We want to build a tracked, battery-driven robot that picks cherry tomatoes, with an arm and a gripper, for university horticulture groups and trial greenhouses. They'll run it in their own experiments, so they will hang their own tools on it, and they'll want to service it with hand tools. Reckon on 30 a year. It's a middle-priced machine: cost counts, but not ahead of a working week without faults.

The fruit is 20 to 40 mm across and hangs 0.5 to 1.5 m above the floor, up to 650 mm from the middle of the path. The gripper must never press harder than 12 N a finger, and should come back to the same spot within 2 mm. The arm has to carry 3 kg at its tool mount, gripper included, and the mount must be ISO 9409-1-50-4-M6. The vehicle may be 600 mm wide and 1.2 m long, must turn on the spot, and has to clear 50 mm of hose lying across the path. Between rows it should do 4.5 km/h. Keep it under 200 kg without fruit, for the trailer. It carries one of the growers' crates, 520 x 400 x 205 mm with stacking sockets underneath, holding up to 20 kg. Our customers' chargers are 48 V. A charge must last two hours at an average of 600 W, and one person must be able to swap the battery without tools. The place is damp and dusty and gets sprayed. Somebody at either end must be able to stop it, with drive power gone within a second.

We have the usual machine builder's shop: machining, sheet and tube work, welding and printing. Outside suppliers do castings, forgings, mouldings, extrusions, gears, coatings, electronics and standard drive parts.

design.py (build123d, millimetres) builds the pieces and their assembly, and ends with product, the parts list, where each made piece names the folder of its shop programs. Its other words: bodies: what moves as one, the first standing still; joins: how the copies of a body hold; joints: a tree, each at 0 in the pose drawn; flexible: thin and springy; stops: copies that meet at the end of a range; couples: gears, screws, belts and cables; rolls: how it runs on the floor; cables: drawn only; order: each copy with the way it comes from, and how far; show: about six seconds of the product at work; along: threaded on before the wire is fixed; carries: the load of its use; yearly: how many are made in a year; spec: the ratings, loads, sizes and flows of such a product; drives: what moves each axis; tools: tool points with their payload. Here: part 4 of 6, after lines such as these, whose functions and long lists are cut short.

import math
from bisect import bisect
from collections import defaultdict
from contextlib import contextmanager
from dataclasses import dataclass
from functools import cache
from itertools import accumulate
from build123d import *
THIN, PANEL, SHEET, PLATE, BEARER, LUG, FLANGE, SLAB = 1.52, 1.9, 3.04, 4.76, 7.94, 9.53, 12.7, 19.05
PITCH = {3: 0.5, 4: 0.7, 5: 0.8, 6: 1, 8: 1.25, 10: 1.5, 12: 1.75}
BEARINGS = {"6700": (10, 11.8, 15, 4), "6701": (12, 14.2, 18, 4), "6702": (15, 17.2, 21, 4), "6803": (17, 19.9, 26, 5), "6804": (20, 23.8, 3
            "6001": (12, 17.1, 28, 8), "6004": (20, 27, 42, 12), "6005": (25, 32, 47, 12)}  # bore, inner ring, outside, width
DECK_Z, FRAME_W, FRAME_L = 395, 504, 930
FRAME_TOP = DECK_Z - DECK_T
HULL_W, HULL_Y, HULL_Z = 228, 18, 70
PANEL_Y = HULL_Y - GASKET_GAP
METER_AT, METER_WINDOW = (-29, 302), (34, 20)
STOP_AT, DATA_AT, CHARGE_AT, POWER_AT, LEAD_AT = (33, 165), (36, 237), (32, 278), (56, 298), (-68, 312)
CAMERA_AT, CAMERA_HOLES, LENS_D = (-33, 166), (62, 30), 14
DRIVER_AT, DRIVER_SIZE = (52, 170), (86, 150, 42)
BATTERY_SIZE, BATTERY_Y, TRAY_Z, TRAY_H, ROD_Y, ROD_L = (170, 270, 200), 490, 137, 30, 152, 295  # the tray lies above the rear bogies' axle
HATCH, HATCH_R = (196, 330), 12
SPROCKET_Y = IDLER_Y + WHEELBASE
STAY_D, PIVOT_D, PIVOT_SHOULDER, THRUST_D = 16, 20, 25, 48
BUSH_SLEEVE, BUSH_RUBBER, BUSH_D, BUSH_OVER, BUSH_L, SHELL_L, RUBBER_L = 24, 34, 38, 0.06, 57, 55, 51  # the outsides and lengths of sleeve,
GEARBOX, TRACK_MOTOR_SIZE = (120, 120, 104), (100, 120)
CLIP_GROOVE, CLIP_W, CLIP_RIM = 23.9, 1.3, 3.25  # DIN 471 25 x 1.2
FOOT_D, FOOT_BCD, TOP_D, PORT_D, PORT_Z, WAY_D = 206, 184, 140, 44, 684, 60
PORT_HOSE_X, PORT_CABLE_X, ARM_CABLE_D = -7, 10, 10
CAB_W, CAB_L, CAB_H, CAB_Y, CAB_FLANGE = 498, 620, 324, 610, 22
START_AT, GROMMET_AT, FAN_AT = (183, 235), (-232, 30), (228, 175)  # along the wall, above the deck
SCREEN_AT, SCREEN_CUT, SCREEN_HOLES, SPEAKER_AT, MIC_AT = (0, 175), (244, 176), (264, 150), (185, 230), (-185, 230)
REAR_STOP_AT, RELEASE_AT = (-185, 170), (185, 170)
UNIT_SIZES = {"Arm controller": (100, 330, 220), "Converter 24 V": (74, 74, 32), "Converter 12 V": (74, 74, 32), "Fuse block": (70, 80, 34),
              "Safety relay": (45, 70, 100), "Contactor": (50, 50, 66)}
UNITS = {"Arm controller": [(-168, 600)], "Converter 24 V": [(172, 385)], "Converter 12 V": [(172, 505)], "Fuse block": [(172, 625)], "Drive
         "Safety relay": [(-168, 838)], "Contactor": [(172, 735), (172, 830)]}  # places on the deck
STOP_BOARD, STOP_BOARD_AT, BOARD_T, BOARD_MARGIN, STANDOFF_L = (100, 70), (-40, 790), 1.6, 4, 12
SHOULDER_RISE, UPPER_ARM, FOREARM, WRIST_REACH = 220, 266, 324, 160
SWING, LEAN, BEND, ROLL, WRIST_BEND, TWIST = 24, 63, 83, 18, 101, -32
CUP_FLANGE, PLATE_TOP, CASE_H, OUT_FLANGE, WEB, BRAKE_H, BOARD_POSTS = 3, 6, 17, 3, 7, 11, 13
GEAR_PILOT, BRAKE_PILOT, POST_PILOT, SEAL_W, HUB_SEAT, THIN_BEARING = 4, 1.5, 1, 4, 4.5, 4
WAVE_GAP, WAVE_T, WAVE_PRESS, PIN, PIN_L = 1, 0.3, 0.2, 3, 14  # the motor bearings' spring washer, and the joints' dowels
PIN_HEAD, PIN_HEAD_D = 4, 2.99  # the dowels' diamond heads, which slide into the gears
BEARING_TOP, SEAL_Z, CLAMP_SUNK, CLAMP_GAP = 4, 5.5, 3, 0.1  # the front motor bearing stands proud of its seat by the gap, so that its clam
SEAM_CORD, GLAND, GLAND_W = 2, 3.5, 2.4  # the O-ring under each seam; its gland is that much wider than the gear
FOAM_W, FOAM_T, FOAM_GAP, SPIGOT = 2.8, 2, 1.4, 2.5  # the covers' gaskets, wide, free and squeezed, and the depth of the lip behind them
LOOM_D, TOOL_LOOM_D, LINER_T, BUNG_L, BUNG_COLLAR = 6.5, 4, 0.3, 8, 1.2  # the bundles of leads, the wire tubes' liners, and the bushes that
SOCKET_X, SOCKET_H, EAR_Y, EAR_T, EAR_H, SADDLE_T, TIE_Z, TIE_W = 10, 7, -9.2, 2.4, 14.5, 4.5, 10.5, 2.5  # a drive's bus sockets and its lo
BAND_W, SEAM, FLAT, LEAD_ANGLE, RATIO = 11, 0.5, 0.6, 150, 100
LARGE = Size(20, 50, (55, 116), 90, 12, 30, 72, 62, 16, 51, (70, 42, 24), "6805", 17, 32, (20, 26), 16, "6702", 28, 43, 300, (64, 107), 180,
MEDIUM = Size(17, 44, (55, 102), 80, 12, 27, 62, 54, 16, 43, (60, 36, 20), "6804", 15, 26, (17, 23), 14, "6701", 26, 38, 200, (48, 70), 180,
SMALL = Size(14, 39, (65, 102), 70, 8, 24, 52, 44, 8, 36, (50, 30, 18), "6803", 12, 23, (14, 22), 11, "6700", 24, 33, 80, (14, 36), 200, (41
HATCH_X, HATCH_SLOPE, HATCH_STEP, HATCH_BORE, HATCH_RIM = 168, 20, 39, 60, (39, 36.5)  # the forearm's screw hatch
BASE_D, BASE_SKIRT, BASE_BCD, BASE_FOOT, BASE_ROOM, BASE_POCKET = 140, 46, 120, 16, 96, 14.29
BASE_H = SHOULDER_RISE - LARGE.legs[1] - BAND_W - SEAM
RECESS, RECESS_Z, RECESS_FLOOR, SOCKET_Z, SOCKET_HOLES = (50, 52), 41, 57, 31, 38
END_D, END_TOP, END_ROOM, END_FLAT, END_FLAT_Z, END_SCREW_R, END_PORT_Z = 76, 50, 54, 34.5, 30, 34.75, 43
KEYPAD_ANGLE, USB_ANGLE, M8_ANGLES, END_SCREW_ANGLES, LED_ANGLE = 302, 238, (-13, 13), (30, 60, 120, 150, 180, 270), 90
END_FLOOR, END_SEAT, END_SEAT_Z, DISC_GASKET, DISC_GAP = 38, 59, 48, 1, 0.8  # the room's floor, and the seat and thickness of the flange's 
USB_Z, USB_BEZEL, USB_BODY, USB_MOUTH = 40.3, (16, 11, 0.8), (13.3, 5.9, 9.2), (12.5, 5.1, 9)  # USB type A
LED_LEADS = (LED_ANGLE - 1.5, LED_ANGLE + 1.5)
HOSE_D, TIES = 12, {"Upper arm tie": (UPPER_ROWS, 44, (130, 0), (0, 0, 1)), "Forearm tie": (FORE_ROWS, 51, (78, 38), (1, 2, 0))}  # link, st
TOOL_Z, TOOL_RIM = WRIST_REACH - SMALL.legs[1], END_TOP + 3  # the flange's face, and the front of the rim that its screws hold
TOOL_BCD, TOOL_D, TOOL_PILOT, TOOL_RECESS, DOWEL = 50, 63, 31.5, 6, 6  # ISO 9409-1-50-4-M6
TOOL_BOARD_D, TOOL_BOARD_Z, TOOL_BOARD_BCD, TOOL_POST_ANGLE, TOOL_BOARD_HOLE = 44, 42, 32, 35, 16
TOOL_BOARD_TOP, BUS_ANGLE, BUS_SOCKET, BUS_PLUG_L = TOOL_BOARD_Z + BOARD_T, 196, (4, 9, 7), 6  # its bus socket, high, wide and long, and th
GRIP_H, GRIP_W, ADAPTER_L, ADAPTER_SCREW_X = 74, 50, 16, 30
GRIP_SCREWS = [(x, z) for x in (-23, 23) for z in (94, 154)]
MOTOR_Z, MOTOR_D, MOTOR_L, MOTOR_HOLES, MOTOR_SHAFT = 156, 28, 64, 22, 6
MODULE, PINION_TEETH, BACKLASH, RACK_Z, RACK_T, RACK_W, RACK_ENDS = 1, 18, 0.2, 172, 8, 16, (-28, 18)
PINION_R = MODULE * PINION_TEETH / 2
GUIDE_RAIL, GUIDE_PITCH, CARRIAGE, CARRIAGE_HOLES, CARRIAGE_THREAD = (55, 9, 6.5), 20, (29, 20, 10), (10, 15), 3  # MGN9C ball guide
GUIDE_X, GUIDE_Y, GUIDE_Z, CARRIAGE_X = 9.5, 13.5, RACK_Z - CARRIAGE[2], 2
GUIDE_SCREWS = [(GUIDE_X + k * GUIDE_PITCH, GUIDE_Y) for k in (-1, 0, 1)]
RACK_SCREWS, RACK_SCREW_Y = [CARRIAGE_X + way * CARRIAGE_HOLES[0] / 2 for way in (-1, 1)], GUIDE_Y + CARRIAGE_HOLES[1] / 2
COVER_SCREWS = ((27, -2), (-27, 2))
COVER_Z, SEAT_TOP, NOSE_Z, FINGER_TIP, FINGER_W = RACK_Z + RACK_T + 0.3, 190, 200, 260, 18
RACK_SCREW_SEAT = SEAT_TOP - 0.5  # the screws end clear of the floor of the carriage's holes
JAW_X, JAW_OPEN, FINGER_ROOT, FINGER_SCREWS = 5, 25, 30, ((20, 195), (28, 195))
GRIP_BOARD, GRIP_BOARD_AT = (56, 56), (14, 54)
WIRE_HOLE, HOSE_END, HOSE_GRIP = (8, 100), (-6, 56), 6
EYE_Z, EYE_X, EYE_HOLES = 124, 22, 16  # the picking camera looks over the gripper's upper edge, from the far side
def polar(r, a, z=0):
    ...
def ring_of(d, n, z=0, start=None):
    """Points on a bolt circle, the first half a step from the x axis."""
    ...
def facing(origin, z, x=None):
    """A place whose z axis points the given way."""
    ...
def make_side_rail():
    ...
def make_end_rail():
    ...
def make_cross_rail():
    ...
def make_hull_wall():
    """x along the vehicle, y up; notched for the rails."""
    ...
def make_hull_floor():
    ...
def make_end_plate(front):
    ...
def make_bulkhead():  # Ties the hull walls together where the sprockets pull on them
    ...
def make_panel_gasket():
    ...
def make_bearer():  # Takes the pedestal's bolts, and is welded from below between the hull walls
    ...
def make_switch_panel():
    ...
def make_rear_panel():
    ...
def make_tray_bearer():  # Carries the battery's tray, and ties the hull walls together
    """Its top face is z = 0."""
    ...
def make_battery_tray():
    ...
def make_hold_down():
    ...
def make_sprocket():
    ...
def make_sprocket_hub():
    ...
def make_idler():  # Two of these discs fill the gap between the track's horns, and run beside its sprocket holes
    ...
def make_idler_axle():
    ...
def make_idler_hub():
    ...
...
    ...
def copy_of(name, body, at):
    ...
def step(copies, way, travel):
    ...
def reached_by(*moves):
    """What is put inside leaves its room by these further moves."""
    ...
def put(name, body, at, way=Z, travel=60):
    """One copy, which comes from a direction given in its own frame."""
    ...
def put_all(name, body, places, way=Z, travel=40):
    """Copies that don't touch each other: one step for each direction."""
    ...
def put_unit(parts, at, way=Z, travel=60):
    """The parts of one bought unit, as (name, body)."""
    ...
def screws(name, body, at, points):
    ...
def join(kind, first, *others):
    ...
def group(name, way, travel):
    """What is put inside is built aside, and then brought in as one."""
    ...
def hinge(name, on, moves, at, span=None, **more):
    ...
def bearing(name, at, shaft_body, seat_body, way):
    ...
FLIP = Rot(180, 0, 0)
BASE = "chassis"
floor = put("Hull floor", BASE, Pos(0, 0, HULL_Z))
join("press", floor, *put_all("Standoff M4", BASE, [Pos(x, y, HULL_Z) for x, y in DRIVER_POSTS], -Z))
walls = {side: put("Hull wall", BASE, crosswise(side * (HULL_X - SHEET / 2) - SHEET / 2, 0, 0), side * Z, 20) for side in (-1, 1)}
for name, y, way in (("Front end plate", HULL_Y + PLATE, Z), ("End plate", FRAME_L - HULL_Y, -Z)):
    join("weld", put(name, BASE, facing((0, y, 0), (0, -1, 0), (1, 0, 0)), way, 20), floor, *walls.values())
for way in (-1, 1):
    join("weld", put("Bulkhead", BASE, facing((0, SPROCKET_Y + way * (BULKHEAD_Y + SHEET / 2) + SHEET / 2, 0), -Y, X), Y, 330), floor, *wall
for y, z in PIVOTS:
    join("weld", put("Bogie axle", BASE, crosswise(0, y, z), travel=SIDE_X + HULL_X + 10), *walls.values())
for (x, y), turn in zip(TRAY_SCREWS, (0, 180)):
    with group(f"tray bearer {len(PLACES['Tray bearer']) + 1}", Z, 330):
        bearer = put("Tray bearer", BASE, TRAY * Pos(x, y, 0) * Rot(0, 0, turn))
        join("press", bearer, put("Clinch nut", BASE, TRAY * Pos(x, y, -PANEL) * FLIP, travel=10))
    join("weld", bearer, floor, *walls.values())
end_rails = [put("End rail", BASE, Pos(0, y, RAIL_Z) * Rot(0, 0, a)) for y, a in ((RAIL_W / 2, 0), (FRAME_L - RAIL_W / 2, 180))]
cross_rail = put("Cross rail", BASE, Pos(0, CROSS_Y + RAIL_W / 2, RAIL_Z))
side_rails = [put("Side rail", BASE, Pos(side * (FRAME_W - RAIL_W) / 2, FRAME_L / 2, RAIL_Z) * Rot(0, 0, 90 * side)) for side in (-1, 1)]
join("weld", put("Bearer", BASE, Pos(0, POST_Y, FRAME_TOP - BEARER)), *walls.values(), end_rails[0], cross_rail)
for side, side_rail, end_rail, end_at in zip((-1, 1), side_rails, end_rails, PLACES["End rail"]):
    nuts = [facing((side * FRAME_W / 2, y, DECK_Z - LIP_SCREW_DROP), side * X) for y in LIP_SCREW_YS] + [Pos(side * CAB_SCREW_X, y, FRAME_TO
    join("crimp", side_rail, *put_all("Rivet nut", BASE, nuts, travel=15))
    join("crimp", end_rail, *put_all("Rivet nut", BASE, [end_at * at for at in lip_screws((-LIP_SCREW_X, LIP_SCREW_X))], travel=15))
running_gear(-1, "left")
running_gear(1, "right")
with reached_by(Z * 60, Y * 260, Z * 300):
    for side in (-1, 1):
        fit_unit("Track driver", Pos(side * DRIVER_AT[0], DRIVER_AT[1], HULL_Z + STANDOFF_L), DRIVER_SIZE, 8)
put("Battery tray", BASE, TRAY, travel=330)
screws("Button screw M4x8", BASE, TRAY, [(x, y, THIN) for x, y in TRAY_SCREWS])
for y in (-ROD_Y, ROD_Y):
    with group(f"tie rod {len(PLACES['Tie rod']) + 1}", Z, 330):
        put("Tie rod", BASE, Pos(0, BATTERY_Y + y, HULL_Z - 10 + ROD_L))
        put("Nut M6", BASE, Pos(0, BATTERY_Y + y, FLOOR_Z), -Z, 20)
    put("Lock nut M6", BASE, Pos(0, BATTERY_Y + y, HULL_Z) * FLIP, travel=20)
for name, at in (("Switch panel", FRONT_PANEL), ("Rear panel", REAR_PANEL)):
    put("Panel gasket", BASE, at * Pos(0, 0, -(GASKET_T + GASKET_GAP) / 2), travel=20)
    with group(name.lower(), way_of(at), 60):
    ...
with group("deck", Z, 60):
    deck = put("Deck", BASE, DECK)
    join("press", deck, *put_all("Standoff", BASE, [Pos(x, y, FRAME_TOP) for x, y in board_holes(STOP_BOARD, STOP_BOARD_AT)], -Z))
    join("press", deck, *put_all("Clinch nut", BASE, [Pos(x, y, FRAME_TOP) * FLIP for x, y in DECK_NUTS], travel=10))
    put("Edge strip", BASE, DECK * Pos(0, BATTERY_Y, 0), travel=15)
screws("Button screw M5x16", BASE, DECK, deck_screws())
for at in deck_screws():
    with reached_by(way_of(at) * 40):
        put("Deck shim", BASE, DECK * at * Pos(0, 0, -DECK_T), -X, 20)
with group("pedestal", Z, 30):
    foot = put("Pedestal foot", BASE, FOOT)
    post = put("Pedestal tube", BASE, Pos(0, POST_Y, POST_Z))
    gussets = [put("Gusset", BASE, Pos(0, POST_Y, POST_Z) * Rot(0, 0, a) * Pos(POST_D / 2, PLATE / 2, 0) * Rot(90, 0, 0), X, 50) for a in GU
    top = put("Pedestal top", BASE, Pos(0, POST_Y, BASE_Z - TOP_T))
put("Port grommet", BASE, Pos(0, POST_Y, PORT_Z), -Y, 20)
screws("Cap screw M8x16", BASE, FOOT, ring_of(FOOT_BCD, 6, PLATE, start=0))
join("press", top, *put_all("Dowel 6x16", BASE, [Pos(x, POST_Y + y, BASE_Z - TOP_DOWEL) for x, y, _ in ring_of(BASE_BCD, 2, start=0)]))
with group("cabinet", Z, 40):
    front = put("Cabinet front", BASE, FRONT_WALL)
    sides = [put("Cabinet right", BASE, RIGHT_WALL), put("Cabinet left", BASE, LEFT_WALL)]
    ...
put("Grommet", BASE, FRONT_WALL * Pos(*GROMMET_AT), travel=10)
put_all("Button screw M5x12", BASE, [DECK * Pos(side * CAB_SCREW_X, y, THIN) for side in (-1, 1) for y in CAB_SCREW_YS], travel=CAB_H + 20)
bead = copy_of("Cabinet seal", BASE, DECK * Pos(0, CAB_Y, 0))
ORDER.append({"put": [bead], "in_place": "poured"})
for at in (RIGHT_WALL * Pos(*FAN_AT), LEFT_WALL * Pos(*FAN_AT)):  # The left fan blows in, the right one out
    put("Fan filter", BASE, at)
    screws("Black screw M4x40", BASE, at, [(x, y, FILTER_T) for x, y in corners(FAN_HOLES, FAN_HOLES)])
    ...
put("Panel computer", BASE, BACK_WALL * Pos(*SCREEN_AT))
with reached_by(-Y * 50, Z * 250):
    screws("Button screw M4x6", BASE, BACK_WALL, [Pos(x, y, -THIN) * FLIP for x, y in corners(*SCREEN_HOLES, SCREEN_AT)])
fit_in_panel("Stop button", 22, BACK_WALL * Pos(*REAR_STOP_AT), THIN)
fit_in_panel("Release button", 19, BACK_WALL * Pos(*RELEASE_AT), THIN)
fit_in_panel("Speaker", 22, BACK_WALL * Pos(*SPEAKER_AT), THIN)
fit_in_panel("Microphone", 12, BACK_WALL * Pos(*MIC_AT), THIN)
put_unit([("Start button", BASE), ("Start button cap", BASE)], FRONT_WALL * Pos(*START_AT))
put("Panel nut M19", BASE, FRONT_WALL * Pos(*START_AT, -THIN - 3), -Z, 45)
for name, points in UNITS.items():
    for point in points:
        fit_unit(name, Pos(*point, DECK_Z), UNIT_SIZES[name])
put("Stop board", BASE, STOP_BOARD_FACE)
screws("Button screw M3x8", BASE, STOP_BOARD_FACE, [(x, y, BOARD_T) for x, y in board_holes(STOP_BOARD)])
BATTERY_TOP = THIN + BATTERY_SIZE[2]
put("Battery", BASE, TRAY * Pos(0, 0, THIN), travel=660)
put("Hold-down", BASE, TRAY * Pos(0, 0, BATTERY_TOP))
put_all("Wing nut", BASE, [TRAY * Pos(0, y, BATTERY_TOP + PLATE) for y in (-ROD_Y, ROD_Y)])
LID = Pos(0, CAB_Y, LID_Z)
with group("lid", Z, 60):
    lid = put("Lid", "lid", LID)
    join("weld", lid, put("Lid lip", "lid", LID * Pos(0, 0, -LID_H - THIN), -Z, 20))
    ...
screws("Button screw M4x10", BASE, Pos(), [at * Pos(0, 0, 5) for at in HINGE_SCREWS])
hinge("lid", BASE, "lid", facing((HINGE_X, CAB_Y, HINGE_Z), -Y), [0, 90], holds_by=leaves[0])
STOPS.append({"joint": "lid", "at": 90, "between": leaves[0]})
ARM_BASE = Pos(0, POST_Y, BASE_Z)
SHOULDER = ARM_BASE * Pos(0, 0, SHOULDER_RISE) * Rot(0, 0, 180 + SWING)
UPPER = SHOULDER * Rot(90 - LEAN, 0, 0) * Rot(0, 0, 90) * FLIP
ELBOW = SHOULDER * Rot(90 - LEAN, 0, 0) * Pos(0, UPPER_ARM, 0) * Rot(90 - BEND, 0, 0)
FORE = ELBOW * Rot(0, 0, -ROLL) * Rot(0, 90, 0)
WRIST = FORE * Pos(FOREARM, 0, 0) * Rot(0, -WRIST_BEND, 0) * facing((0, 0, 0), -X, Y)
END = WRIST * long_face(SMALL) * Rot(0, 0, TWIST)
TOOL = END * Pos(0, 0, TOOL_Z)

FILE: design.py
# The ranges are the arm's own. On the vehicle its controller keeps it out of crate, cabinet and pedestal, and J1, J4 and J6 within the half turn each way that the hose allows.
# Each drive stores its count of turns as the supply falls, and the brake holds the joint until it returns.
# name, size, the housing's face, its body, the same face clocked with the link, the link's body, whether the housing is the one that moves, range, band
AXES = {1: ("base", LARGE, SHOULDER * long_face(LARGE), "shoulder", ARM_BASE * Pos(0, 0, SHOULDER_RISE) * long_face(LARGE), BASE, True, [-360, 360], True),
        2: ("shoulder", LARGE, SHOULDER * short_face(LARGE), "shoulder", UPPER * J2_SOCKET.at, "upper arm", False, [-135 - LEAN, 135 - LEAN], True),
        3: ("elbow", MEDIUM, ELBOW * short_face(MEDIUM), "elbow", UPPER * J3_SOCKET.at, "upper arm", True, [-150 - BEND, 150 - BEND], True),
        4: ("forearm roll", MEDIUM, ELBOW * long_face(MEDIUM), "elbow", FORE * J4_SOCKET.at, "forearm", False, [-360, 360], False),
        5: ("wrist bend", SMALL, WRIST * short_face(SMALL), "wrist", FORE * J5_SOCKET.at, "forearm", True, [-150 - WRIST_BEND, 150 - WRIST_BEND], False),
        6: ("tool roll", SMALL, WRIST * long_face(SMALL), "wrist", END, "tool", False, [-360, 360], True)}


TUBES, SADDLES = {}, {}


def saddle_place(s):
    return Pos(*board_posts(s, s.board - BOARD_T)[0]) * Rot(0, 180, 0)


def actuator(number):
    """One dowel clocks the cartridge in its housing, and one the link on its output. On the bench it is zeroed with the two in line and its encoder's run-out is mapped, so a spare goes in without teaching."""
    title, s, at, housing, clocked, link, housing_moves, span, band = AXES[number]
    name, rotor, out, n = f"J{number} {title}", f"J{number} rotor", way_of(at), s.gear
    with group(f"J{number} cartridge", out, 90):
        cup = put(f"Motor cup {n}", housing, at)
        stator = put(f"Stator {n}", housing, at)
        put(f"Spring washer {n}", housing, at * Pos(0, 0, s.rear - s.bearing_w - WAVE_GAP))
        with group(f"J{number} motor shaft", out, 90):
            shaft = put(f"Motor shaft {n}", rotor, at)
            magnets = put(f"Rotor {n}", rotor, at, -Z)
            rear = bearing(s.bearing, at * Pos(0, 0, s.rear - s.bearing_w), rotor, housing, -Z)
        with group(f"J{number} adapter", out, 60):
            plate = put(f"Adapter plate {n}", housing, at)
            front = bearing(s.bearing, at * Pos(0, 0, s.front), rotor, housing, -Z)
            put(f"Clamp ring {n}", housing, at * Pos(0, 0, s.front) * FLIP, travel=20)
            screws("Countersunk screw M3x8", housing, at * Pos(0, 0, s.front) * FLIP, ring_of(s.clamp_bcd, 3, SHEET))
            case_dowel = put("Diamond pin 3x14", housing, at * Pos(*case_pin(s, PLATE_TOP + PIN_HEAD - PIN_L)), travel=20)
        join("snap", put(f"Snap ring {n}", rotor, at * Pos(0, 0, BEARING_TOP + CLIP_W), travel=40), shaft)
        seal = put(f"Lip seal {n}", housing, at * Pos(0, 0, SEAL_Z))
        put(f"O-ring {n}", housing, at * Pos(0, 0, PLATE_TOP + 0.6))
        gear = [copy_of(f"Gear case {n}", housing, at), copy_of(f"Gear output {n}", link, clocked), copy_of(f"Wave generator {n}", rotor, at)]
        step(gear, out, 40)
        brake = put_unit([(f"Brake {n}", housing), (f"Brake disc {n}", rotor)], at, -Z)
        screws("Cap screw M3x16", housing, at, [Pos(*p) * FLIP for p in brake_screws(s, s.brake_end)])
        hub = put(f"Encoder hub {n}", rotor, at, -Z)
        put(f"Flange O-ring {n}", link, clocked * Pos(0, 0, s.gear_top - 0.4))
        with group(f"J{number} output", out, 120):
            flange_ = put(f"Output flange {n}", link, clocked)
            tip_seal = put(f"Tip seal {n}", link, clocked * Pos(0, 0, s.gear_top) * FLIP)
            tube = TUBES[number] = put(f"Wire tube {n}", link, clocked, -Z, 120)
            liner = put(f"Tube liner {n}", link, clocked, -Z, 120)
            output_dowel = put("Diamond pin 3x14", link, clocked * Pos(*output_pin(s, s.gear_top - PIN_HEAD + PIN_L)) * FLIP, -Z, travel=20)
        steady = bearing(s.tube_bearing, at * Pos(0, 0, s.hub_end), link, rotor, -Z)
        output_ring = put(f"Output encoder {n}", link, clocked, -Z)
        motor_ring = put(f"Motor encoder {n}", rotor, at, -Z)
        put(f"Joint drive {n}", housing, at, -Z)
        screws("Cap screw M3x20", housing, at, [Pos(*p) * FLIP for p in board_posts(s, s.board - BOARD_T)[1:]])
        SADDLES[number] = put("Loom saddle", housing, at * saddle_place(s), travel=20)
        screws("Cap screw M3x25", housing, at * saddle_place(s), [(0, 0, SADDLE_T)])
    screws("Cap screw M3x30", housing, at, ring_of(s.gear_bcd, s.gear_screws, PLATE_TOP + CASE_H))
    if band:
        join("glue", put(f"Seam band {n}", housing, at), cup, plate)
    put(f"Seam ring {n}", link, at * Pos(0, 0, BAND_W * band + SEAM + GLAND_W / 2), travel=40)
    join("press", plate, front[1], seal, case_dowel)
    join("press", shaft, rear[0], front[0])
    join("press", flange_, tip_seal, output_dowel)
    join("press", tube, steady[0], liner)
    join("glue", tube, flange_, output_ring)
    join("glue", cup, stator)
    join("glue", shaft, magnets, gear[2], brake[1], hub)
    join("glue", hub, motor_ring)
    axis = at * FLIP if number in (1, 2, 3, 5) else at
    hinge(name, *((link, housing) if housing_moves else (housing, link)), axis, span)
    hinge(rotor, housing, rotor, axis)
    COUPLES.append({"follows": rotor, "drive": name, "ratio": (RATIO + 1) * (-1 if housing_moves else 1), "between": [gear[2], gear[0 if housing_moves else 1]], "unit": True})
    DRIVES.append({"joint": name, "by": [stator, magnets], "rated": s.torque[0], "peak": s.torque[1], "speed": s.speed, "brake": True})


def fit_cover(name, gasket, body, face, at, places):
    put(gasket, body, face * Pos(0, 0, (FOAM_GAP - FOAM_T) / 2), travel=20)
    copy = copy_of(name, body, at)
    step([copy], way_of(face), 40)
    screws("Sealing screw M3x8", body, Pos(), [place * Pos(0, 0, 3) for place in places])


def module(name, s, at, axes):
    body = name.lower()
    put(f"{name} housing", body, at)
    for number in axes:
        actuator(number)
    for number in axes:
        for x in (-SOCKET_X, SOCKET_X):
            tie = copy_of("Tool loom tie" if (number, x) == (5, SOCKET_X) else "Loom tie", body, AXES[number][2] * saddle_place(s) * Pos(x, EAR_Y, TIE_Z))
            OPEN_STEPS[-1].append({"put": [tie], "in_place": "tied"})
            join("tie", tie, SADDLES[number])
    fit_cover(f"{name} cap", f"{name} gasket", body, at * cap_face(s), at, [at * place for place in cap_screws(s)])


def grip_loom(number):
    _, s, _, _, clocked, link, *_ = AXES[number]
    join("press", TUBES[number], put("Tool loom bush" if number == 6 else f"Loom bush {s.gear}", link, clocked * Pos(0, 0, s.tube_ends[1]), travel=45))


def close_socket(number, k, at, body):
    screws("Cap screw M3x16", body, at, k.screws)
    grip_loom(number)
    if k.face is None:
        fit_cover("Hatch cover", "Hatch gasket", body, at * HATCH_FACE, at * HATCH_FACE, [at * place for place in HATCH_SCREWS])
    else:
        face = at * k.at * Pos(0, 0, k.top)
        fit_cover(f"Link cap {k.size.gear}", f"Link gasket {k.size.gear}", body, face, face, [at * place for place in k.disc_screws])


with group("shoulder", Z, 30):
    module("Shoulder", LARGE, SHOULDER, (1, 2))
    put("Arm base", BASE, ARM_BASE, -Z)
    screws("Cap screw M3x16", BASE, AXES[1][4], ring_of(LARGE.out_bcd, LARGE.out_screws, LARGE.reach + WEB - 1))
    grip_loom(1)
    socket = put("Base socket", BASE, ARM_BASE * RECESS_FACE)
    screws("Button screw M3x8", BASE, ARM_BASE * RECESS_FACE, [(x * SOCKET_HOLES / 2, 0, 3) for x in (-1, 1)])
for a in range(45, 360, 90):
    with reached_by(Vector(polar(80, a))):
        put("Cap screw M8x25", BASE, ARM_BASE * Pos(polar(BASE_BCD / 2, a, BASE_FOOT)), travel=BASE_H)
put("Base plug", BASE, ARM_BASE * RECESS_FACE, travel=20)
links = [put("Upper arm", "upper arm", UPPER, Y)]
close_socket(2, J2_SOCKET, UPPER, "upper arm")
with group("elbow", way_of(UPPER, -Y), 45):
    module("Elbow", MEDIUM, ELBOW, (3, 4))
close_socket(3, J3_SOCKET, UPPER, "upper arm")
links.append(put("Forearm", "forearm", FORE, X))
close_socket(4, J4_SOCKET, FORE, "forearm")
with group("wrist", way_of(FORE, -Y), 45):
    module("Wrist", SMALL, WRIST, (5, 6))
close_socket(5, J5_SOCKET, FORE, "forearm")
M8_PLACES = [END * on_end(a, END_D / 2, END_PORT_Z) for a in M8_ANGLES]
with group("end body", way_of(END), 45):
    end_body = put("End body", "tool", END)
    join("glue", end_body, put("LED strip", "tool", END), put("Light ring", "tool", END),
         put("Keypad", "tool", END * on_end(KEYPAD_ANGLE, END_FLAT, (END_FLAT_Z + END_TOP) / 2)),
         put("USB socket", "tool", END * on_end(USB_ANGLE, END_FLAT, USB_Z)))
    m8_sockets = put_all("M8 socket", "tool", M8_PLACES)
port_seal = copy_of("Port seal", "tool", END)
ORDER.append({"put": [port_seal], "in_place": "poured"})
join("glue", port_seal, end_body)
screws("Cap screw M3x16", "tool", END, ring_of(SMALL.out_bcd, SMALL.out_screws, END_FLOOR))
put("Tool board", "tool", END)
screws("Button screw M3x10", "tool", END, ring_of(TOOL_BOARD_BCD, 3, TOOL_BOARD_TOP, TOOL_POST_ANGLE))
with reached_by(way_of(END) * 20):
    put("Tool plug", "tool", END * BUS_MOUTH, -Z, 5)
grip_loom(6)
put("Flange gasket", "tool", END * Pos(0, 0, END_SEAT_Z + (DISC_GAP - DISC_GASKET) / 2), travel=10)
put("Tool flange", "tool", END)
screws("Button screw M3x10", "tool", END, [polar(END_SCREW_R, a, TOOL_RIM) for a in END_SCREW_ANGLES])

# ---------------------------------------------------------------- gripper
with group("gripper adapter", way_of(TOOL), 30):
    join("press", put("Gripper adapter", "tool", TOOL), put("Dowel 6x16", "tool", TOOL * Pos(TOOL_BCD / 2, 0, -8), -Z, 20))
screws("Cap screw M6x16", "tool", TOOL, ring_of(TOOL_BCD, 4, ADAPTER_L - 7))
GRIP_MOTOR, JAWS = TOOL * Pos(0, 0, MOTOR_Z), (("upper finger", TOOL), ("lower finger", TOOL * Rot(0, 0, 180)))
NEAR_PLATE, FAR_PLATE = (TOOL * facing((0, y, 0), Y, Z) for y in (-GRIP_W / 2 - SHEET, GRIP_W / 2))
EYE = FAR_PLATE * Pos(EYE_Z, EYE_X, SHEET)
with group("gripper", way_of(TOOL), 40):
    gripper_base = put("Gripper base", "tool", TOOL)
    grip_motor = [copy_of("Gripper motor", "tool", GRIP_MOTOR), copy_of("Gripper motor shaft", "pinion", GRIP_MOTOR)]
    OPEN_STEPS[-1].append({"put": grip_motor, "path": [numbers(way_of(TOOL) * -26), numbers(way_of(TOOL, Y) * -50)]})
    screws("Button screw M3x8", "tool", GRIP_MOTOR, [(x * MOTOR_HOLES / 2, 0, 4) for x in (-1, 1)])
    put("Gripper board", "tool", TOOL * GRIP_BOARD_FACE)
    screws("Tapping screw 2.9x9.5", "tool", TOOL * GRIP_BOARD_FACE, [(x, y, BOARD_T) for x, y in board_holes(GRIP_BOARD)])
    put("Hose connector", "tool", TOOL * HOSE_FACE, travel=30)
    join("press", gripper_base, put("Tool loom bush", "tool", TOOL * LEAD_FACE, travel=20))
    OPEN_STEPS[-1].append({"put": [copy_of("Panel nut M12", "tool", TOOL * HOSE_FACE * Pos(0, 0, -6))], "path": [numbers(way_of(TOOL, X) * -24), numbers(way_of(TOOL, Y) * -40)]})
    for jaw, at in JAWS:
        _, carriage = put_unit([("Guide rail", "tool"), ("Guide carriage", jaw)], at)
        for points in (GUIDE_SCREWS[2:], GUIDE_SCREWS[:2]):
            screws("Tapping screw 2.9x9.5", "tool", at, [(x, y, GUIDE_Z + 3) for x, y in points])
        OPEN_STEPS[-1][-1]["aside"] = {carriage: numbers(way_of(at, X) * 26)}
    pinion = put("Pinion", "pinion", TOOL * Pos(0, 0, RACK_Z + 0.3))
    racks = [put("Rack", jaw, at * Pos(0, 0, RACK_Z)) for jaw, at in JAWS]
    cover = put("Rack cover", "tool", TOOL * Pos(0, 0, COVER_Z))
    screws("Tapping screw 2.9x9.5", "tool", TOOL, [(x, y, COVER_Z + PANEL) for x, y in COVER_SCREWS])
    carriers = []
    for jaw, at in JAWS:
        with group(jaw, way_of(TOOL), 30):
            carriers.append(put("Finger carrier", jaw, at))
            put("Finger", jaw, at, travel=70)
            screws("Black screw M3x30", jaw, at, [facing((x, -FINGER_W / 2 - 3, z), -Y) for x, z in FINGER_SCREWS])
            put_all("Lock nut M3", jaw, [at * facing((x, FINGER_W / 2 + 3, z), Y, X) for x, z in FINGER_SCREWS], travel=10)
        screws("Cap screw M3x20", jaw, at, [(x, RACK_SCREW_Y, RACK_SCREW_SEAT) for x in RACK_SCREWS])
    spare_holes = [Pos(EYE_Z, EYE_X + y * EYE_HOLES / 2, 0) for y in (-1, 1)]  # only the far plate carries a camera
    with group("near plate", way_of(NEAR_PLATE, -Z), 20):
        put("Gripper plate", "tool", NEAR_PLATE, -Z)
        screws("Button screw M3x8", "tool", NEAR_PLATE, [hole * FLIP for hole in spare_holes])
        put_all("Lock nut M3", "tool", [NEAR_PLATE * hole * Pos(0, 0, SHEET) for hole in spare_holes], travel=10)
    put("Plate grommet", "tool", NEAR_PLATE * Pos(*WIRE_HOLE[::-1], SHEET), -Z, 10)
    with group("camera plate", way_of(FAR_PLATE), 20):
        put("Camera bracket", "tool", EYE)
        put("Picking camera", "tool", EYE * EYE_SEAT)
        screws("Button screw M3x8", "tool", EYE, EYE_SCREWS)
        put("Gripper plate", "tool", FAR_PLATE, -Z)
        screws("Tapping screw 2.9x9.5", "tool", EYE, [Pos(0, y * EYE_HOLES / 2, -SHEET) * FLIP for y in (-1, 1)])
    screws("Tapping screw 2.9x9.5", "tool", TOOL, [across(x, z, side) * Pos(0, 0, SHEET) for x, z in GRIP_SCREWS for side in (-1, 1)])
screws("Black screw M4x10", "tool", TOOL, [across(x, ADAPTER_L / 2, side) * Pos(0, 0, SHEET) for x in (-ADAPTER_SCREW_X, ADAPTER_SCREW_X) for side in (-1, 1)])
join("press", m8_sockets[0], put("M8 plug", "tool", M8_PLACES[0], travel=20))  # It is pushed in and its coupling ring screwed down
join("glue", grip_motor[1], pinion)
PER_DEGREE = math.radians(PINION_R)
hinge("gripper", "tool", "pinion", GRIP_MOTOR * FLIP, [-JAW_X / PER_DEGREE, (JAW_OPEN - JAW_X) / PER_DEGREE])
# The board sets the grip, 3 to 9 N, by the current in its shunt. Its bridge cuts off at 0.29 A: (0.29 - 0.05) x 0.75 = 0.18 N m, or 10 N on each rack.
DRIVES.append({"joint": "gripper", "by": grip_motor, "rated": 0.17, "peak": 0.18, "speed": 160, "brake": False})
for (jaw, at), rack, carrier in zip(JAWS, racks, carriers):
    JOINTS.append({"name": jaw, "type": "slide", "on": "tool", "moves": jaw, "at": numbers((at * Pos(CARRIAGE_X, GUIDE_Y, GUIDE_Z + GUIDE_RAIL[2] - 2)).position),
                   "axis": numbers(way_of(at, X)), "range": [-JAW_X, JAW_OPEN - JAW_X]})
    COUPLES.append({"follows": jaw, "drive": "gripper", "ratio": PER_DEGREE, "between": [rack, pinion]})
    STOPS.extend({"joint": jaw, "at": a, "between": [carrier, cover]} for a in (-JAW_X, JAW_OPEN - JAW_X))

for name, link, body, at in zip(TIES, links, ("upper arm", "forearm"), (UPPER, FORE)):
    tie = copy_of(name, body, at)
    ORDER.append({"put": [tie], "in_place": "tied"})
    join("tie", tie, link)
join("rests", put("Crate", "lid", LID, travel=100), lid)


# ================================================================ cables
CABLES, BEND_RATIO = [], 3.1


def on(body, frame, *points):
    return [(body, (frame * Pos(*p)).position) for p in points]


def way_through(corners_, radius):
    """Straight runs between the corners, joined by bends of that radius; without one, by the widest bends that fit."""
    points = [p for _, p in corners_]
    legs = [b - a for a, b in zip(points, points[1:])]
    room = [leg.length / (2 - (k in (0, len(legs) - 1))) for k, leg in enumerate(legs)]
    nodes = [(*corners_[0], legs[0])]
    for k, (body, p) in enumerate(corners_[1:-1]):
        before, after = legs[k], legs[k + 1]
        cut = min(room[k], room[k + 1], radius * math.tan(math.radians(before.get_angle(after) / 2)) + 0.01 if radius else math.inf)
        nodes += [(body, p - before.normalized() * cut, before), (body, p + after.normalized() * cut, after)]
    nodes.append((*corners_[-1], legs[-1]))
    kept = [node for node, following in zip(nodes, nodes[1:]) if (following[1] - node[1]).length > 0.5] + nodes[-1:]
    return [(body, p, way.normalized()) for body, p, way in kept]


def lay(d, nodes, finish):
    CABLES.append({"d": d, "finish": finish, "through": [[body, numbers(p), numbers(way)] for body, p, way in nodes]})


def cable(d, corners_, finish="black rubber", hanging=False):
    lay(d, way_through(corners_, None if hanging else BEND_RATIO * d), finish)


def wire(d, *points, **more):
    cable(d, on(BASE, Pos(), *points), **more)


# ---------------------------------------------------------------- in the arm
LOOM_BEND = 12.5
# diameter and place in the bundle: two 2.5 mm2 PTFE cores and the EtherCAT P quad; to the tool board, only the quad's two pairs
LOOM = ((2.6, -1.3, -1.35, "red rubber"), (2.6, -1.3, 1.35, "black rubber"), (3.5, 1.5, 0, "green rubber"))
TOOL_LOOM = ((2, 0, -1, "green rubber"), (2, 0, 1, "blue rubber"))


def loom(corners_, leads=LOOM):
    """Loose leads side by side. They are threaded with bare crimp contacts, which then latch in their plugs. Across a joint they twist between the tie on a saddle and the bush in the wire tube."""
    nodes = way_through(corners_, LOOM_BEND)
    sideways = [Plane((0, 0, 0), z_dir=nodes[0][2]).x_dir]
    for (_, _, before), (_, _, after) in zip(nodes, nodes[1:]):
        sideways.append(sideways[-1] - (before + after) * (sideways[-1].dot(after) / (1 + before.dot(after))))
    for d, u, v, finish in leads:
        lay(d, [(body, p + side * u + way.cross(side) * v, way) for (body, p, way), side in zip(nodes, sideways)], finish)


def module_ways(body, s, at, bundle=LOOM_D):
    """From the long leg's wire tube to the short leg's drive, and from the long leg's drive into the short leg's tube; the link joins the two drives. bundle: of the first."""
    off, first = (s.brake_bcd / 2 + EAR_Y + d / 2 for d in (LOOM_D, bundle))
    short_mouth, long_mouth, over = s.legs[0] + s.mouth, -s.legs[1] - s.mouth, LOOM_BEND - s.legs[1] - s.board + BOARD_T
    back, tied = short_mouth - 2 * LOOM_BEND - 2, long_mouth + 9
    loom(on(body, at, (-off, SOCKET_X, long_mouth), (-off, SOCKET_X, tied), (back, SOCKET_X, off), (short_mouth, SOCKET_X, off)))
    return (on(body, at, (0, 0, over), (min(back, -34), 0, over), (min(back, -34), -SOCKET_X, first), (short_mouth, -SOCKET_X, first)),
            on(body, at, (-off, -SOCKET_X, long_mouth), (-off, -SOCKET_X, tied), (-off, 0, 0)))


(shoulder_long, shoulder_short), (elbow_long, elbow_short), (wrist_long, wrist_short) = (
    module_ways(*m) for m in (("shoulder", LARGE, SHOULDER), ("elbow", MEDIUM, ELBOW), ("wrist", SMALL, WRIST, TOOL_LOOM_D)))
M8_BACK = END_D / 2 - 8
loom(on(BASE, ARM_BASE, (0, 12 - RECESS_FLOOR, SOCKET_Z), (0, 0, SOCKET_Z)) + shoulder_long)
loom(shoulder_short + on("upper arm", UPPER, (0, 114, 0), (90, 103, 0), (190, 99, 0), (UPPER_ARM, 110, 0)) + elbow_short[::-1])
loom(elbow_long[::-1] + on("forearm", FORE, (153, 0, 0), (162, 45, 0), (200, 66, 0), (245, 85, 0), (283, 106, 0), (FOREARM, 118, 0)) + wrist_short[::-1])
loom(wrist_long[::-1] + on("tool", END, (0, 0, BUS_MOUTH.position.Z)) + on("tool", END * BUS_MOUTH, (0, 0, -BUS_PLUG_L)), TOOL_LOOM)
for _, s, at, housing, *_ in AXES.values():
    cable(4, on(housing, at, lead_hole(s, s.rear + 1), lead_hole(s, s.board + 4)), "blue rubber")
    cable(2, on(housing, at, *(polar(s.brake_bcd / 2, 180 - LEAD_ANGLE, z) for z in (s.brake_end, s.board))), "red rubber")
LED_LEAD = [(END_D / 2 + 1.3, LIGHT_Z + 7), (END_D / 2 + 1.3, END_PORT_Z), (END_ROOM / 2, END_PORT_Z)]
for d, angle, start, finish in ((1, LED_LEADS[0], LED_LEAD, "red rubber"), (1, LED_LEADS[1], LED_LEAD, "black rubber"), (2, USB_ANGLE, [(END_FLAT - USB_BODY[2], RIM_SOCKET_Z)], "grey rubber"),
                                (1.5, KEYPAD_ANGLE, [(END_FLAT, END_PORT_Z)], "grey rubber"), *((3, a, [(M8_BACK, END_PORT_Z)], "grey rubber") for a in M8_ANGLES)):
    cable(d, on("tool", END, *(polar(r, angle, z) for r, z in start), polar(TOOL_BOARD_D / 2, angle, RIM_SOCKET_Z)), finish)

# ---------------------------------------------------------------- at the gripper and down the arm
GRIP_TOP = GRIP_H / 2
BOARD_FACE = TOOL * GRIP_BOARD_FACE * Pos(0, 0, BOARD_T)
cable(4, on("tool", M8_PLACES[0], (14, 0, 22), (28, 0, 22)) + on("tool", TOOL, (52, 0, ADAPTER_L + 17), (13, 0, ADAPTER_L + 17)) + on("tool", BOARD_FACE, (-22, -12.5, 0)))
cable(2.5, on("tool", BOARD_FACE, (10, 22, 0), (10, 22, 17)) + on("tool", TOOL, (-7, -5, MOTOR_Z - MOTOR_L - 12), (-7, -5, MOTOR_Z - MOTOR_L)), "grey rubber")
for finish, apart in (("red rubber", 1), ("black rubber", -1)):
    x, z = WIRE_HOLE
    cable(1.4, on("tool", BOARD_FACE, (22, -apart, 0), (22, -apart, 18)) + on("tool", TOOL, (3 + apart, -6, MOTOR_Z - MOTOR_L)), finish)
    cable(1.6, on("tool", BOARD_FACE, (12 - 1.25 * apart, -20, 0), (12 - 1.25 * apart, -20, 30 + 1.5 * apart))
          + on("tool", TOOL, (x + apart, -18, z), (x + apart, -35 + apart, z), (GRIP_TOP - 10, -35 + apart, z + 22), (GRIP_TOP + 6 + apart, -33, z + 16), (GRIP_TOP + 3 + apart, -20, z - 10), (GRIP_TOP + 3 + apart, HOSE_END[0] - 4, HOSE_END[1] + 7.5)), finish, hanging=True)
cable(3, on("tool", EYE * EYE_SEAT, (-18, 0, 12), (-36, 0, 12)) + on("tool", FAR_PLATE, (66, GRIP_TOP + 13, SHEET + 9)) + on("tool", TOOL, (GRIP_TOP + 11, 14, HOSE_END[1]), (GRIP_TOP + 3, HOSE_END[0] + 8.5, HOSE_END[1])), hanging=True)

# The hose has 465 mm up to the forearm's eye, which is never more than 345 away, 420 to the upper arm's and 785 to the pedestal. It slides in both eyes, so the spans share their slack.
cable(HOSE_D, on("tool", TOOL * HOSE_FACE, (0, 0, HOSE_GRIP), (0, 0, HOSE_GRIP + 38))
      + on("forearm", FORE, (298, 214, 137), (310, 235, 88), (290, 208, 38), (240, 108, 38), (210, 48, 38), (85, -153, 93), (41, -140, 143))
      + on("upper arm", UPPER, (130, 130, 45), (130, 130, -30), (204, 149, -64), (186, 84, -112), (96, 100, -82), (85, 144, -27), (48, 162, 23), (-8, 169, 99))
      + on(BASE, Pos(), (-144, 66, 821), (-95, 49, 747), (PORT_HOSE_X, 49, PORT_Z), *((PORT_HOSE_X, 150, z) for z in (PORT_Z, 600, 280, 190)), (20, 262, 190), (64, 340, 190), (64, 340, 290),
           (64, 340, 490), (64, 340, 580), (154, 340, 580), (154, 490, 580), (154, 490, 427)), hanging=True)
wire(ARM_CABLE_D, (-21, 73, 792), (-44, 70, 721), (-45, 60, 643), (-27, 10, 642), (17, 17, 670), (PORT_CABLE_X, 90, PORT_Z), (PORT_CABLE_X, 108, PORT_Z), *((PORT_CABLE_X, 172, z) for z in (PORT_Z, 600, 388, 324)),
     (-40, 250, 324), (-82, 338, 324), (-82, 338, 384), (-82, 338, 450), (-150, 380, 450), (-150, 435, 450),
     finish="grey rubber", hanging=True)
# The picking camera's lead leaves the hose's wrap beside the pedestal and enters the cabinet's front.
wire(3, (-90, 55, 744), (-80, 190, 600), (-92, 226, 490), (-101, 250, 397), (-196, 250, 397), (-190, 200, 397), (-245, 218, 397), (-250, 150, 397), (-220, 148, 397), (-220, 196, 400),
     (-186, 206, 400), (-194, 246, 402), (-168, 258, 446), (-208, 268, 458), (GROMMET_AT[0], 280, DECK_Z + GROMMET_AT[1]),
     (GROMMET_AT[0], 330, DECK_Z + GROMMET_AT[1]), (-190, 370, 480), (-106, 410, 540), (-106, 480, 540), (-106, 874, 540), hanging=True)
# The service lead and the charger's lead hang loose from the panel; they are unplugged or stowed for driving.
wire(3, (LEAD_AT[0], PANEL_Y - PANEL, LEAD_AT[1]), (LEAD_AT[0], -14, LEAD_AT[1]), (-84, -17, 284), (-110, -20, 254), (-113, -20, 190), finish="grey rubber", hanging=True)
wire(4, (CHARGE_AT[0], PANEL_Y - PANEL, CHARGE_AT[1]), (CHARGE_AT[0], -14, CHARGE_AT[1]), (8, -32, 236), (-19, -45, 162), (-58, -55, 54), (-72, -75, 2), (-95, -120, 2), hanging=True)

# ---------------------------------------------------------------- in hull and cabinet
# They pass the hatch at its front and rear ends and run beside it, so that the battery lifts out with only its own leads unplugged.
RED, SIGNAL = "red rubber", "grey rubber"
SOCKET_TOP, DRIVER_TOP, PC_BACK = TRAY_Z + BATTERY_TOP + 18, HULL_Z + STANDOFF_L + DRIVER_SIZE[2], CAB_Y + CAB_L / 2 - 46
FRONT_WAY, REAR_WAY = (BATTERY_Y + way * (HATCH[1] + BATTERY_SIZE[1]) / 4 for way in (-1, 1))
FITTING_BACK, BOARD_TOP = PANEL_Y - PANEL + 24, FRAME_TOP + STANDOFF_L + BOARD_T


def unit_top(name, x=0, y=0, copy=0):
    ux, uy = UNITS[name][copy]
    return ux + x, uy + y, DECK_Z + UNIT_SIZES[name][2]


def over(a, b, z):
    """Up from one terminal, across at that height and down to the other."""
    return a, (*a[:2], z), (*b[:2], z), b


def on_stop_board(x, y):
    return STOP_BOARD_AT[0] + x, STOP_BOARD_AT[1] + y, BOARD_TOP


wire(10, *over((62, 572, SOCKET_TOP), unit_top("Fuse block", -18, -28), 490), finish=RED)
wire(10, *over((62, 588, SOCKET_TOP), unit_top("Fuse block", -18, -12), 490))
wire(10, *over(unit_top("Fuse block", 18, 27), unit_top("Contactor", 12, -15), 500), finish=RED)
wire(10, *over(unit_top("Contactor", 12, 15), unit_top("Contactor", 12, -15, 1), 500), finish=RED)
wire(10, *over(unit_top("Contactor", 12, 15, 1), unit_top("Drive fuse block", 18, 32), 500), finish=RED)
wire(10, *over(unit_top("Fuse block", -18, 27), unit_top("Drive fuse block", 18, -28), 475))
wire(10, unit_top("Drive fuse block", -29, -8), (61, 782, 490), (-40, 735, 490), (-118, 735, 490), finish=RED)
wire(4, *over(unit_top("Drive fuse block", 28, 4), unit_top("Converter 12 V", 18, 20), 545), finish=RED)
wire(4, *over(unit_top("Fuse block", 25, -30), unit_top("Converter 24 V", 31, 20), 465), finish=RED)
wire(4, unit_top("Fuse block", 25, -14), (197, 611, 578), (120, 690, 578), (-118, 690, 578), finish=RED)
wire(3, (-RELEASE_AT[0], PC_BACK + 22, DECK_Z + RELEASE_AT[1]), (-RELEASE_AT[0], 765, DECK_Z + RELEASE_AT[1]), finish=SIGNAL)
wire(5, unit_top("Converter 24 V", -18), (154, 385, 530), (100, 600, 530), (100, PC_BACK, 530), finish=RED)
for finish, apart in ((RED, 1), ("black rubber", -1)):
    wire(1.6, unit_top("Converter 24 V", 18 + apart, -20), (190 + apart, 365, 600), (205 + apart, 760, 600), (232 + apart, 792, 600), finish=finish)
    wire(1.6, unit_top("Converter 24 V", -6, apart - 24), (166, 361 + apart, 540 + apart), (166, 315, 540 + apart), (-235, 315, 540 + apart), (-235, 336, 540 + apart), finish=finish)
wire(4, unit_top("Converter 24 V", -31, 24), (141, 409, 516), (88, 700, 516), (88, 760, 560), (-157, 850, 560), unit_top("Safety relay", 11, 12), finish=RED)
wire(3, (START_AT[0], CAB_Y - CAB_L / 2 + 24, DECK_Z + START_AT[1]), (183, 700, 630), (-179, 850, 630), unit_top("Safety relay", -11, 12), finish=SIGNAL)
REAR_STOP = (-REAR_STOP_AT[0], CAB_Y + CAB_L / 2 - 38, DECK_Z + REAR_STOP_AT[1])
wire(5, REAR_STOP, (REAR_STOP[0], 864, REAR_STOP[2]), (-157, 864, REAR_STOP[2]), unit_top("Safety relay", 11, 26), finish=SIGNAL)
for d, down, high, y, front in ((5, -38, 530, -28, [(-38, FRONT_WAY, 165), (-38, 280, 165), (STOP_AT[0], 140, STOP_AT[1]), (STOP_AT[0], PANEL_Y - PANEL + 38, STOP_AT[1])]),
                                (4, -30, 548, -16, [(-30, FRONT_WAY, 150), (-30, 225, 150), (-30, 225, DRIVER_TOP)])):
    start = unit_top("Safety relay", 11, y)
    wire(d, start, (*start[:2], high), (-96, start[1], high), (-96, FRONT_WAY, high), (down, FRONT_WAY, high), *front, finish=SIGNAL)
wire(4, unit_top("Safety relay", -11, -28), (-179, 810, 520), (-179, 765, 520), finish=SIGNAL)
wire(3, unit_top("Safety relay", 19), (-149, 838, 515), (-113, 838, 515), (-113, PC_BACK, 515), finish=SIGNAL)
wire(4, (-145.5, 818, 440), (-72, 818, 440), on_stop_board(-32, 28), finish=RED)
wire(3, (-145.5, 852, 445), (147, 852, 445), finish=SIGNAL)
wire(3, (155, 760, 445), (155, 805, 445), finish=SIGNAL)
wire(3, *over(on_stop_board(-8, 28), unit_top("Contactor", -12, 12), 520), finish=RED)
wire(3, on_stop_board(29, 28), (-11, 818, 455), (60, 842, 455), (147, 842, 455), finish=RED)
wire(5, on_stop_board(29, -28), (-11, 762, 445), (50, 810, 445), (147, 810, 445), finish=RED)
wire(5, (-140, 765, 590), (-140, 810, 590), (-80, 830, 590), (-80, PC_BACK, 590), finish="blue rubber")
for side in (-1, 1):
    start = unit_top("Drive fuse block", side * 12 - 17, -28)
    wire(10, *over(start, (side * 88, REAR_WAY, 326), 465), (side * 102, 570, 326), (side * 102, 320, 326), (side * 88, 200, 326), (side * 88, 200, DRIVER_TOP), finish=RED)
    wire(12, (side * 74, 232, DRIVER_TOP), (side * 74, 232, 292), (side * 100, 320, 292), (side * 100, SPROCKET_Y - TRACK_MOTOR_SIZE[0] / 2, 292))
wire(4, *over((-16, 120, DRIVER_TOP), (16, 120, DRIVER_TOP), DRIVER_TOP + 14), finish=SIGNAL)
for down, high, front in ((-46, 520, [(-46, 150, 310), (-46, 150, DRIVER_TOP)]),
                          (-54, 510, [(-54, 110, 310), (CAMERA_AT[0], 110, CAMERA_AT[1]), (CAMERA_AT[0], PANEL_Y + 26, CAMERA_AT[1])]),
                          (-62, 500, [(-62, 300, 310), (-48, 260, 250), (DATA_AT[0], 80, DATA_AT[1]), (DATA_AT[0], FITTING_BACK, DATA_AT[1])])):
    wire(4, (-96, PC_BACK, high), (-96, FRONT_WAY, high), (down, FRONT_WAY, high), (down, FRONT_WAY, 310), *front, finish=SIGNAL)
wire(4, (38, PC_BACK, 500), (38, REAR_WAY, 500), (38, REAR_WAY, 330), (0, 670, 330), (0, 830, 330), (-CAMERA_AT[0], 850, CAMERA_AT[1]), (-CAMERA_AT[0], FRAME_L - PANEL_Y - 26, CAMERA_AT[1]), finish=SIGNAL)
for x, z in (SPEAKER_AT, MIC_AT):
    wire(3, (-x, PC_BACK + 22, DECK_Z + z), (-x, PC_BACK - 20, DECK_Z + z), (-0.55 * x, PC_BACK - 20, DECK_Z + z), (-0.55 * x, PC_BACK, DECK_Z + z), finish=SIGNAL)
wire(7, (CHARGE_AT[0], FITTING_BACK, CHARGE_AT[1]), (32, 200, 278), (84, 290, 262), (84, FRONT_WAY, 262), (84, FRONT_WAY, 425), (112, 380, 425), (112, 635, 412), (137, 635, 412), finish=RED)
wire(3, (POWER_AT[0], FITTING_BACK, POWER_AT[1]), (56, 100, 298), (48, 318, 298), (48, 340, SOCKET_TOP - 7), (48, 560, SOCKET_TOP - 7), finish=SIGNAL)
wire(3, (METER_AT[0], PANEL_Y + 14, METER_AT[1]), (-29, 60, 302), (75, 160, 312), (75, FRONT_WAY, 312), (75, FRONT_WAY, 445), (122, FRONT_WAY, 445), (122, 610, 422), (137, 610, 422), finish=RED)
wire(3, (LEAD_AT[0] + 3, FITTING_BACK, LEAD_AT[1]), (-65, 70, 312), (-65, 135, 200), (-65, 135, DRIVER_TOP), finish=SIGNAL)


# ================================================================ parts list
STEEL, ALUMINIUM, CAST = "mild steel S235", "aluminium 6061-T6", "aluminium A356"
BLACK, YELLOW, WHITE, DARK, ZINC = "#141416 paint", "#d6a017 paint", "#eef0f2 paint", "#22242c plastic", "zinc steel"
TRACK_MOTOR = "right-angle brushless gear motor 48 V 1200 W 3000 rpm 30:1 with brake and encoder, hollow output 24"
GRIP_GEARMOTOR = "planetary gear motor 28 mm 12 V 1.5 W with encoder, 0.17 N m at 80 rpm, 0.75 N m/A above 50 mA idle"
GUIDE = "miniature linear ball guide MGN9C, rail 55 long"
BUSH = f"bonded rubber torsion spring bush {PIVOT_D} x {BUSH_D} x {BUSH_L}, with steel sleeve and steel shell"
TOOL_BOARD = "EtherCAT P tool I/O board 44 mm 24 V with its latching four-pole bus plug, RS-485 master, 24 V 1 A output, USB port, three key inputs and lamp driver"
HINGE, BASE_PLUG = "torque hinge 60 mm 3.5 N m with 90 degree stop", "latching hybrid connector 48 V 30 A with Ethernet, IP65"


def made(name, material, finish):
    return {"folder": name.lower().replace(" ", "_").replace("-", "_"), "material": material, "finish": finish}


def bought(text, finish=None, grams=None, threads=None, material=None):
    return {key: value for key, value in (("bought", text), ("finish", finish), ("grams", grams), ("threads", threads), ("material", material)) if value}


def thread(d, start, end, male=False, pitch=None):
    return {"male": male, "d": d, "pitch": pitch or PITCH[d], "from": list(start), "to": list(end)}


def tapped(d, points, length, z=0, pitch=None):
    return [thread(d, (*p[:2], z), (*p[:2], z + length), pitch=pitch) for p in points]


def barrel(d):
    return [thread(d, (0, 0, 0), (0, 0, -14), male=True, pitch=1)]


def thin_bearing(name):
    bore, _, outside, width = BEARINGS[name]
    return bought(f"sealed ball bearing {name}-2RS, {bore} x {outside} x {width}", "steel", bore / 10)


def loom_bush(s, bundle):
    return bought(f"split rubber strain relief bush for a hole of {s.tube_bore} mm, free bore {bundle - 1:g}", "black rubber", s.tube_bore / 10, material="rubber EPDM")


def joint_part(s, name):
    gear, motor, brake = s.grams
    reducer = f"strain wave reducer size {s.gear}, {RATIO}:1, hat type with crossed roller bearing"
    frameless = f"frameless servo motor {s.stator[0]} mm 48 V {s.watts} W"
    disc_brake = f"spring-applied holding brake {s.brake_d} mm 24 V 6 W"
    return {"Stator": bought(frameless, "copper", round(0.78 * motor)), "Rotor": bought(frameless, "nickel", round(0.22 * motor)),
            "Gear case": bought(reducer, "steel", round(0.5 * gear)), "Wave generator": bought(reducer, "steel", round(0.15 * gear)),
            "Gear output": bought(reducer, "steel", round(0.35 * gear), tapped(3, ring_of(s.out_bcd, s.out_screws), -9, s.gear_top)),
            "Brake": bought(disc_brake, "blackened steel", round(0.85 * brake), tapped(3, board_posts(s, 0), 7 - POST_PILOT, s.brake_end + POST_PILOT)),
            "Brake disc": bought(disc_brake, "steel", round(0.15 * brake)),
            "Motor encoder": bought(f"incremental encoder magnet ring, bore {s.hub_d}", "dark grey plastic", 12),
            "Output encoder": bought(f"absolute encoder magnet ring 19 bit on a steel hub, bore {s.neck_d}", "blackened steel", 6),
            "Joint drive": bought(f"EtherCAT P driver board {s.brake_d} mm 48 V 15 A peak with 24 V logic and brake output, two encoder read heads, non-volatile turn counter and two 30 A bus sockets", "green plastic", 35),
            "Lip seal": bought(f"shaft lip seal {s.shaft_d} x {s.seal_d} x {SEAL_W}", "black rubber", 2, material="rubber NBR"),
            "Tip seal": bought(f"shaft lip seal {s.tip_seal[0]} x {s.tip_seal[1]} x {SEAL_W}", "black rubber", 2, material="rubber NBR"),
            "Spring washer": {**bought(f"bearing preload wave washer for a {s.bearing_d} mm seat, {WAVE_T} thick, 2 high, 30 N at {WAVE_GAP}", "blackened steel", 0.5, material="spring steel"), "flexible": True},
            "Snap ring": {**bought(f"flat wire snap ring SW {s.shaft_d} x 1.2", "blackened steel", 1, material="spring steel"), "flexible": True},
            "Tube liner": bought(f"thin-wall PTFE tube {s.tube_bore} x {LINER_T}, flared", "white plastic", s.tube_bore / 5, material="PTFE"),
            "Loom bush": loom_bush(s, LOOM_D), "Seam ring": bought(f"ORING {s.gear_d}x{SEAM_CORD}"),
            "O-ring": bought(f"ORING {s.out_d + 2}x1.5"), "Flange O-ring": bought(f"ORING {s.spline_d + 2}x1")}[name]


ARM_JOINTS = [f"J{number} {title}" for number, (title, *_) in AXES.items()]
REACH, LIFT, OVER_CRATE = (dict(zip(ARM_JOINTS, angles)) for angles in ((-40, -15, -10, -15, -35), (-70, -58, -18, 30, -20), (-204, -58, -18, 72, -6)))


if __name__ == "__main__":
    assembly = Compound(children=[
        *[at * make_hull_floor() for at in PLACES["Hull floor"]],  # Hull floor
        *[at * make_hull_wall() for at in PLACES["Hull wall"]],  # Hull wall
        *[at * make_end_plate(True) for at in PLACES["Front end plate"]],  # Front end plate
        *[at * make_end_plate(False) for at in PLACES["End plate"]],  # End plate
        *[at * make_bulkhead() for at in PLACES["Bulkhead"]],  # Bulkhead
        *[at * make_tray_bearer() for at in PLACES["Tray bearer"]],  # Tray bearer
        *[at * make_side_rail() for at in PLACES["Side rail"]],  # Side rail
        *[at * make_end_rail() for at in PLACES["End rail"]],  # End rail
        *[at * make_cross_rail() for at in PLACES["Cross rail"]],  # Cross rail
        *[at * make_bearer() for at in PLACES["Bearer"]],  # Bearer
        *[at * make_tension_lug() for at in PLACES["Tension lug"]],  # Tension lug
        *[at * make_tension_block() for at in PLACES["Tension block"]],  # Tension block
        *[at * make_side_plate() for at in PLACES["Side plate"]],  # Side plate
        *[at * make_slot_cover() for at in PLACES["Slot cover"]],  # Slot cover
        *[at * make_switch_panel() for at in PLACES["Switch panel"]],  # Switch panel
        *[at * make_rear_panel() for at in PLACES["Rear panel"]],  # Rear panel
        *[at * make_panel_gasket() for at in PLACES["Panel gasket"]],  # Panel gasket
        *[at * make_battery_tray() for at in PLACES["Battery tray"]],  # Battery tray
        *[at * make_hold_down() for at in PLACES["Hold-down"]],  # Hold-down
        *[at * make_bogie_plate() for at in PLACES["Bogie plate"]],  # Bogie plate
        *[at * make_sprocket() for at in PLACES["Sprocket"]],  # Sprocket
        *[at * make_sprocket_hub() for at in PLACES["Sprocket hub"]],  # Sprocket hub
        *[at * make_deck() for at in PLACES["Deck"]],  # Deck
        *[at * make_pedestal_foot() for at in PLACES["Pedestal foot"]],  # Pedestal foot
        *[at * make_pedestal_tube() for at in PLACES["Pedestal tube"]],  # Pedestal tube
        *[at * make_pedestal_top() for at in PLACES["Pedestal top"]],  # Pedestal top
        *[at * make_gusset() for at in PLACES["Gusset"]],  # Gusset
        *[at * make_cabinet_front() for at in PLACES["Cabinet front"]],  # Cabinet front
        *[at * make_cabinet_back() for at in PLACES["Cabinet back"]],  # Cabinet back
        *[at * make_cabinet_right() for at in PLACES["Cabinet right"]],  # Cabinet right
        *[at * make_cabinet_left() for at in PLACES["Cabinet left"]],  # Cabinet left
        *[at * make_lid() for at in PLACES["Lid"]],  # Lid
        *[at * make_lid_lip() for at in PLACES["Lid lip"]],  # Lid lip
        *[at * make_fan_hood() for at in PLACES["Fan hood"]],  # Fan hood
        *[at * make_idler_axle() for at in PLACES["Idler axle"]],  # Idler axle
        *[at * make_bogie_axle() for at in PLACES["Bogie axle"]],  # Bogie axle
        *[at * make_stay() for at in PLACES["Stay"]],  # Stay
        *[at * make_road_axle() for at in PLACES["Road axle"]],  # Road axle
        *[at * make_drive_shaft() for at in PLACES["Drive shaft"]],  # Drive shaft
        *[at * make_washer(*END_WASHER) for at in PLACES["End washer"]],  # End washer
        *[at * make_washer(*THRUST_WASHER) for at in PLACES["Thrust washer"]],  # Thrust washer
        *[at * make_spacer(*IDLER_SPACER) for at in PLACES["Idler spacer"]],  # Idler spacer
        *[at * make_spacer(*BOGIE_SPACER) for at in PLACES["Bogie spacer"]],  # Bogie spacer
        *[at * make_road_wheel() for at in PLACES["Road wheel"]],  # Road wheel
        *[at * make_tyre() for at in PLACES["Tyre"]],  # Tyre
        *[at * make_idler() for at in PLACES["Idler"]],  # Idler
        *[at * make_idler_hub() for at in PLACES["Idler hub"]],  # Idler hub
        *[at * make_bearing_carrier() for at in PLACES["Bearing carrier"]],  # Bearing carrier
        *[at * make_retainer_post() for at in PLACES["Retainer post"]],  # Retainer post
        *[at * make_retainer() for at in PLACES["Retainer"]],  # Retainer
        *[at * make_crate_peg() for at in PLACES["Crate peg"]],  # Crate peg
        *[at * make_stop_board() for at in PLACES["Stop board"]],  # Stop board
        *[at * make_gripper_board() for at in PLACES["Gripper board"]],  # Gripper board
        *[at * make_arm_base() for at in PLACES["Arm base"]],  # Arm base
        *[at * make_upper_arm() for at in PLACES["Upper arm"]],  # Upper arm
        *[at * make_forearm() for at in PLACES["Forearm"]],  # Forearm
        *[at * make_hatch_cover() for at in PLACES["Hatch cover"]],  # Hatch cover
        *[at * make_cover_gasket(*HATCH_RIM) for at in PLACES["Hatch gasket"]],  # Hatch gasket
        *[at * make_housing(LARGE) for at in PLACES["Shoulder housing"]],  # Shoulder housing
        *[at * make_module_cap(LARGE) for at in PLACES["Shoulder cap"]],  # Shoulder cap
        *[at * make_cover_gasket(*cap_rim(LARGE)) for at in PLACES["Shoulder gasket"]],  # Shoulder gasket
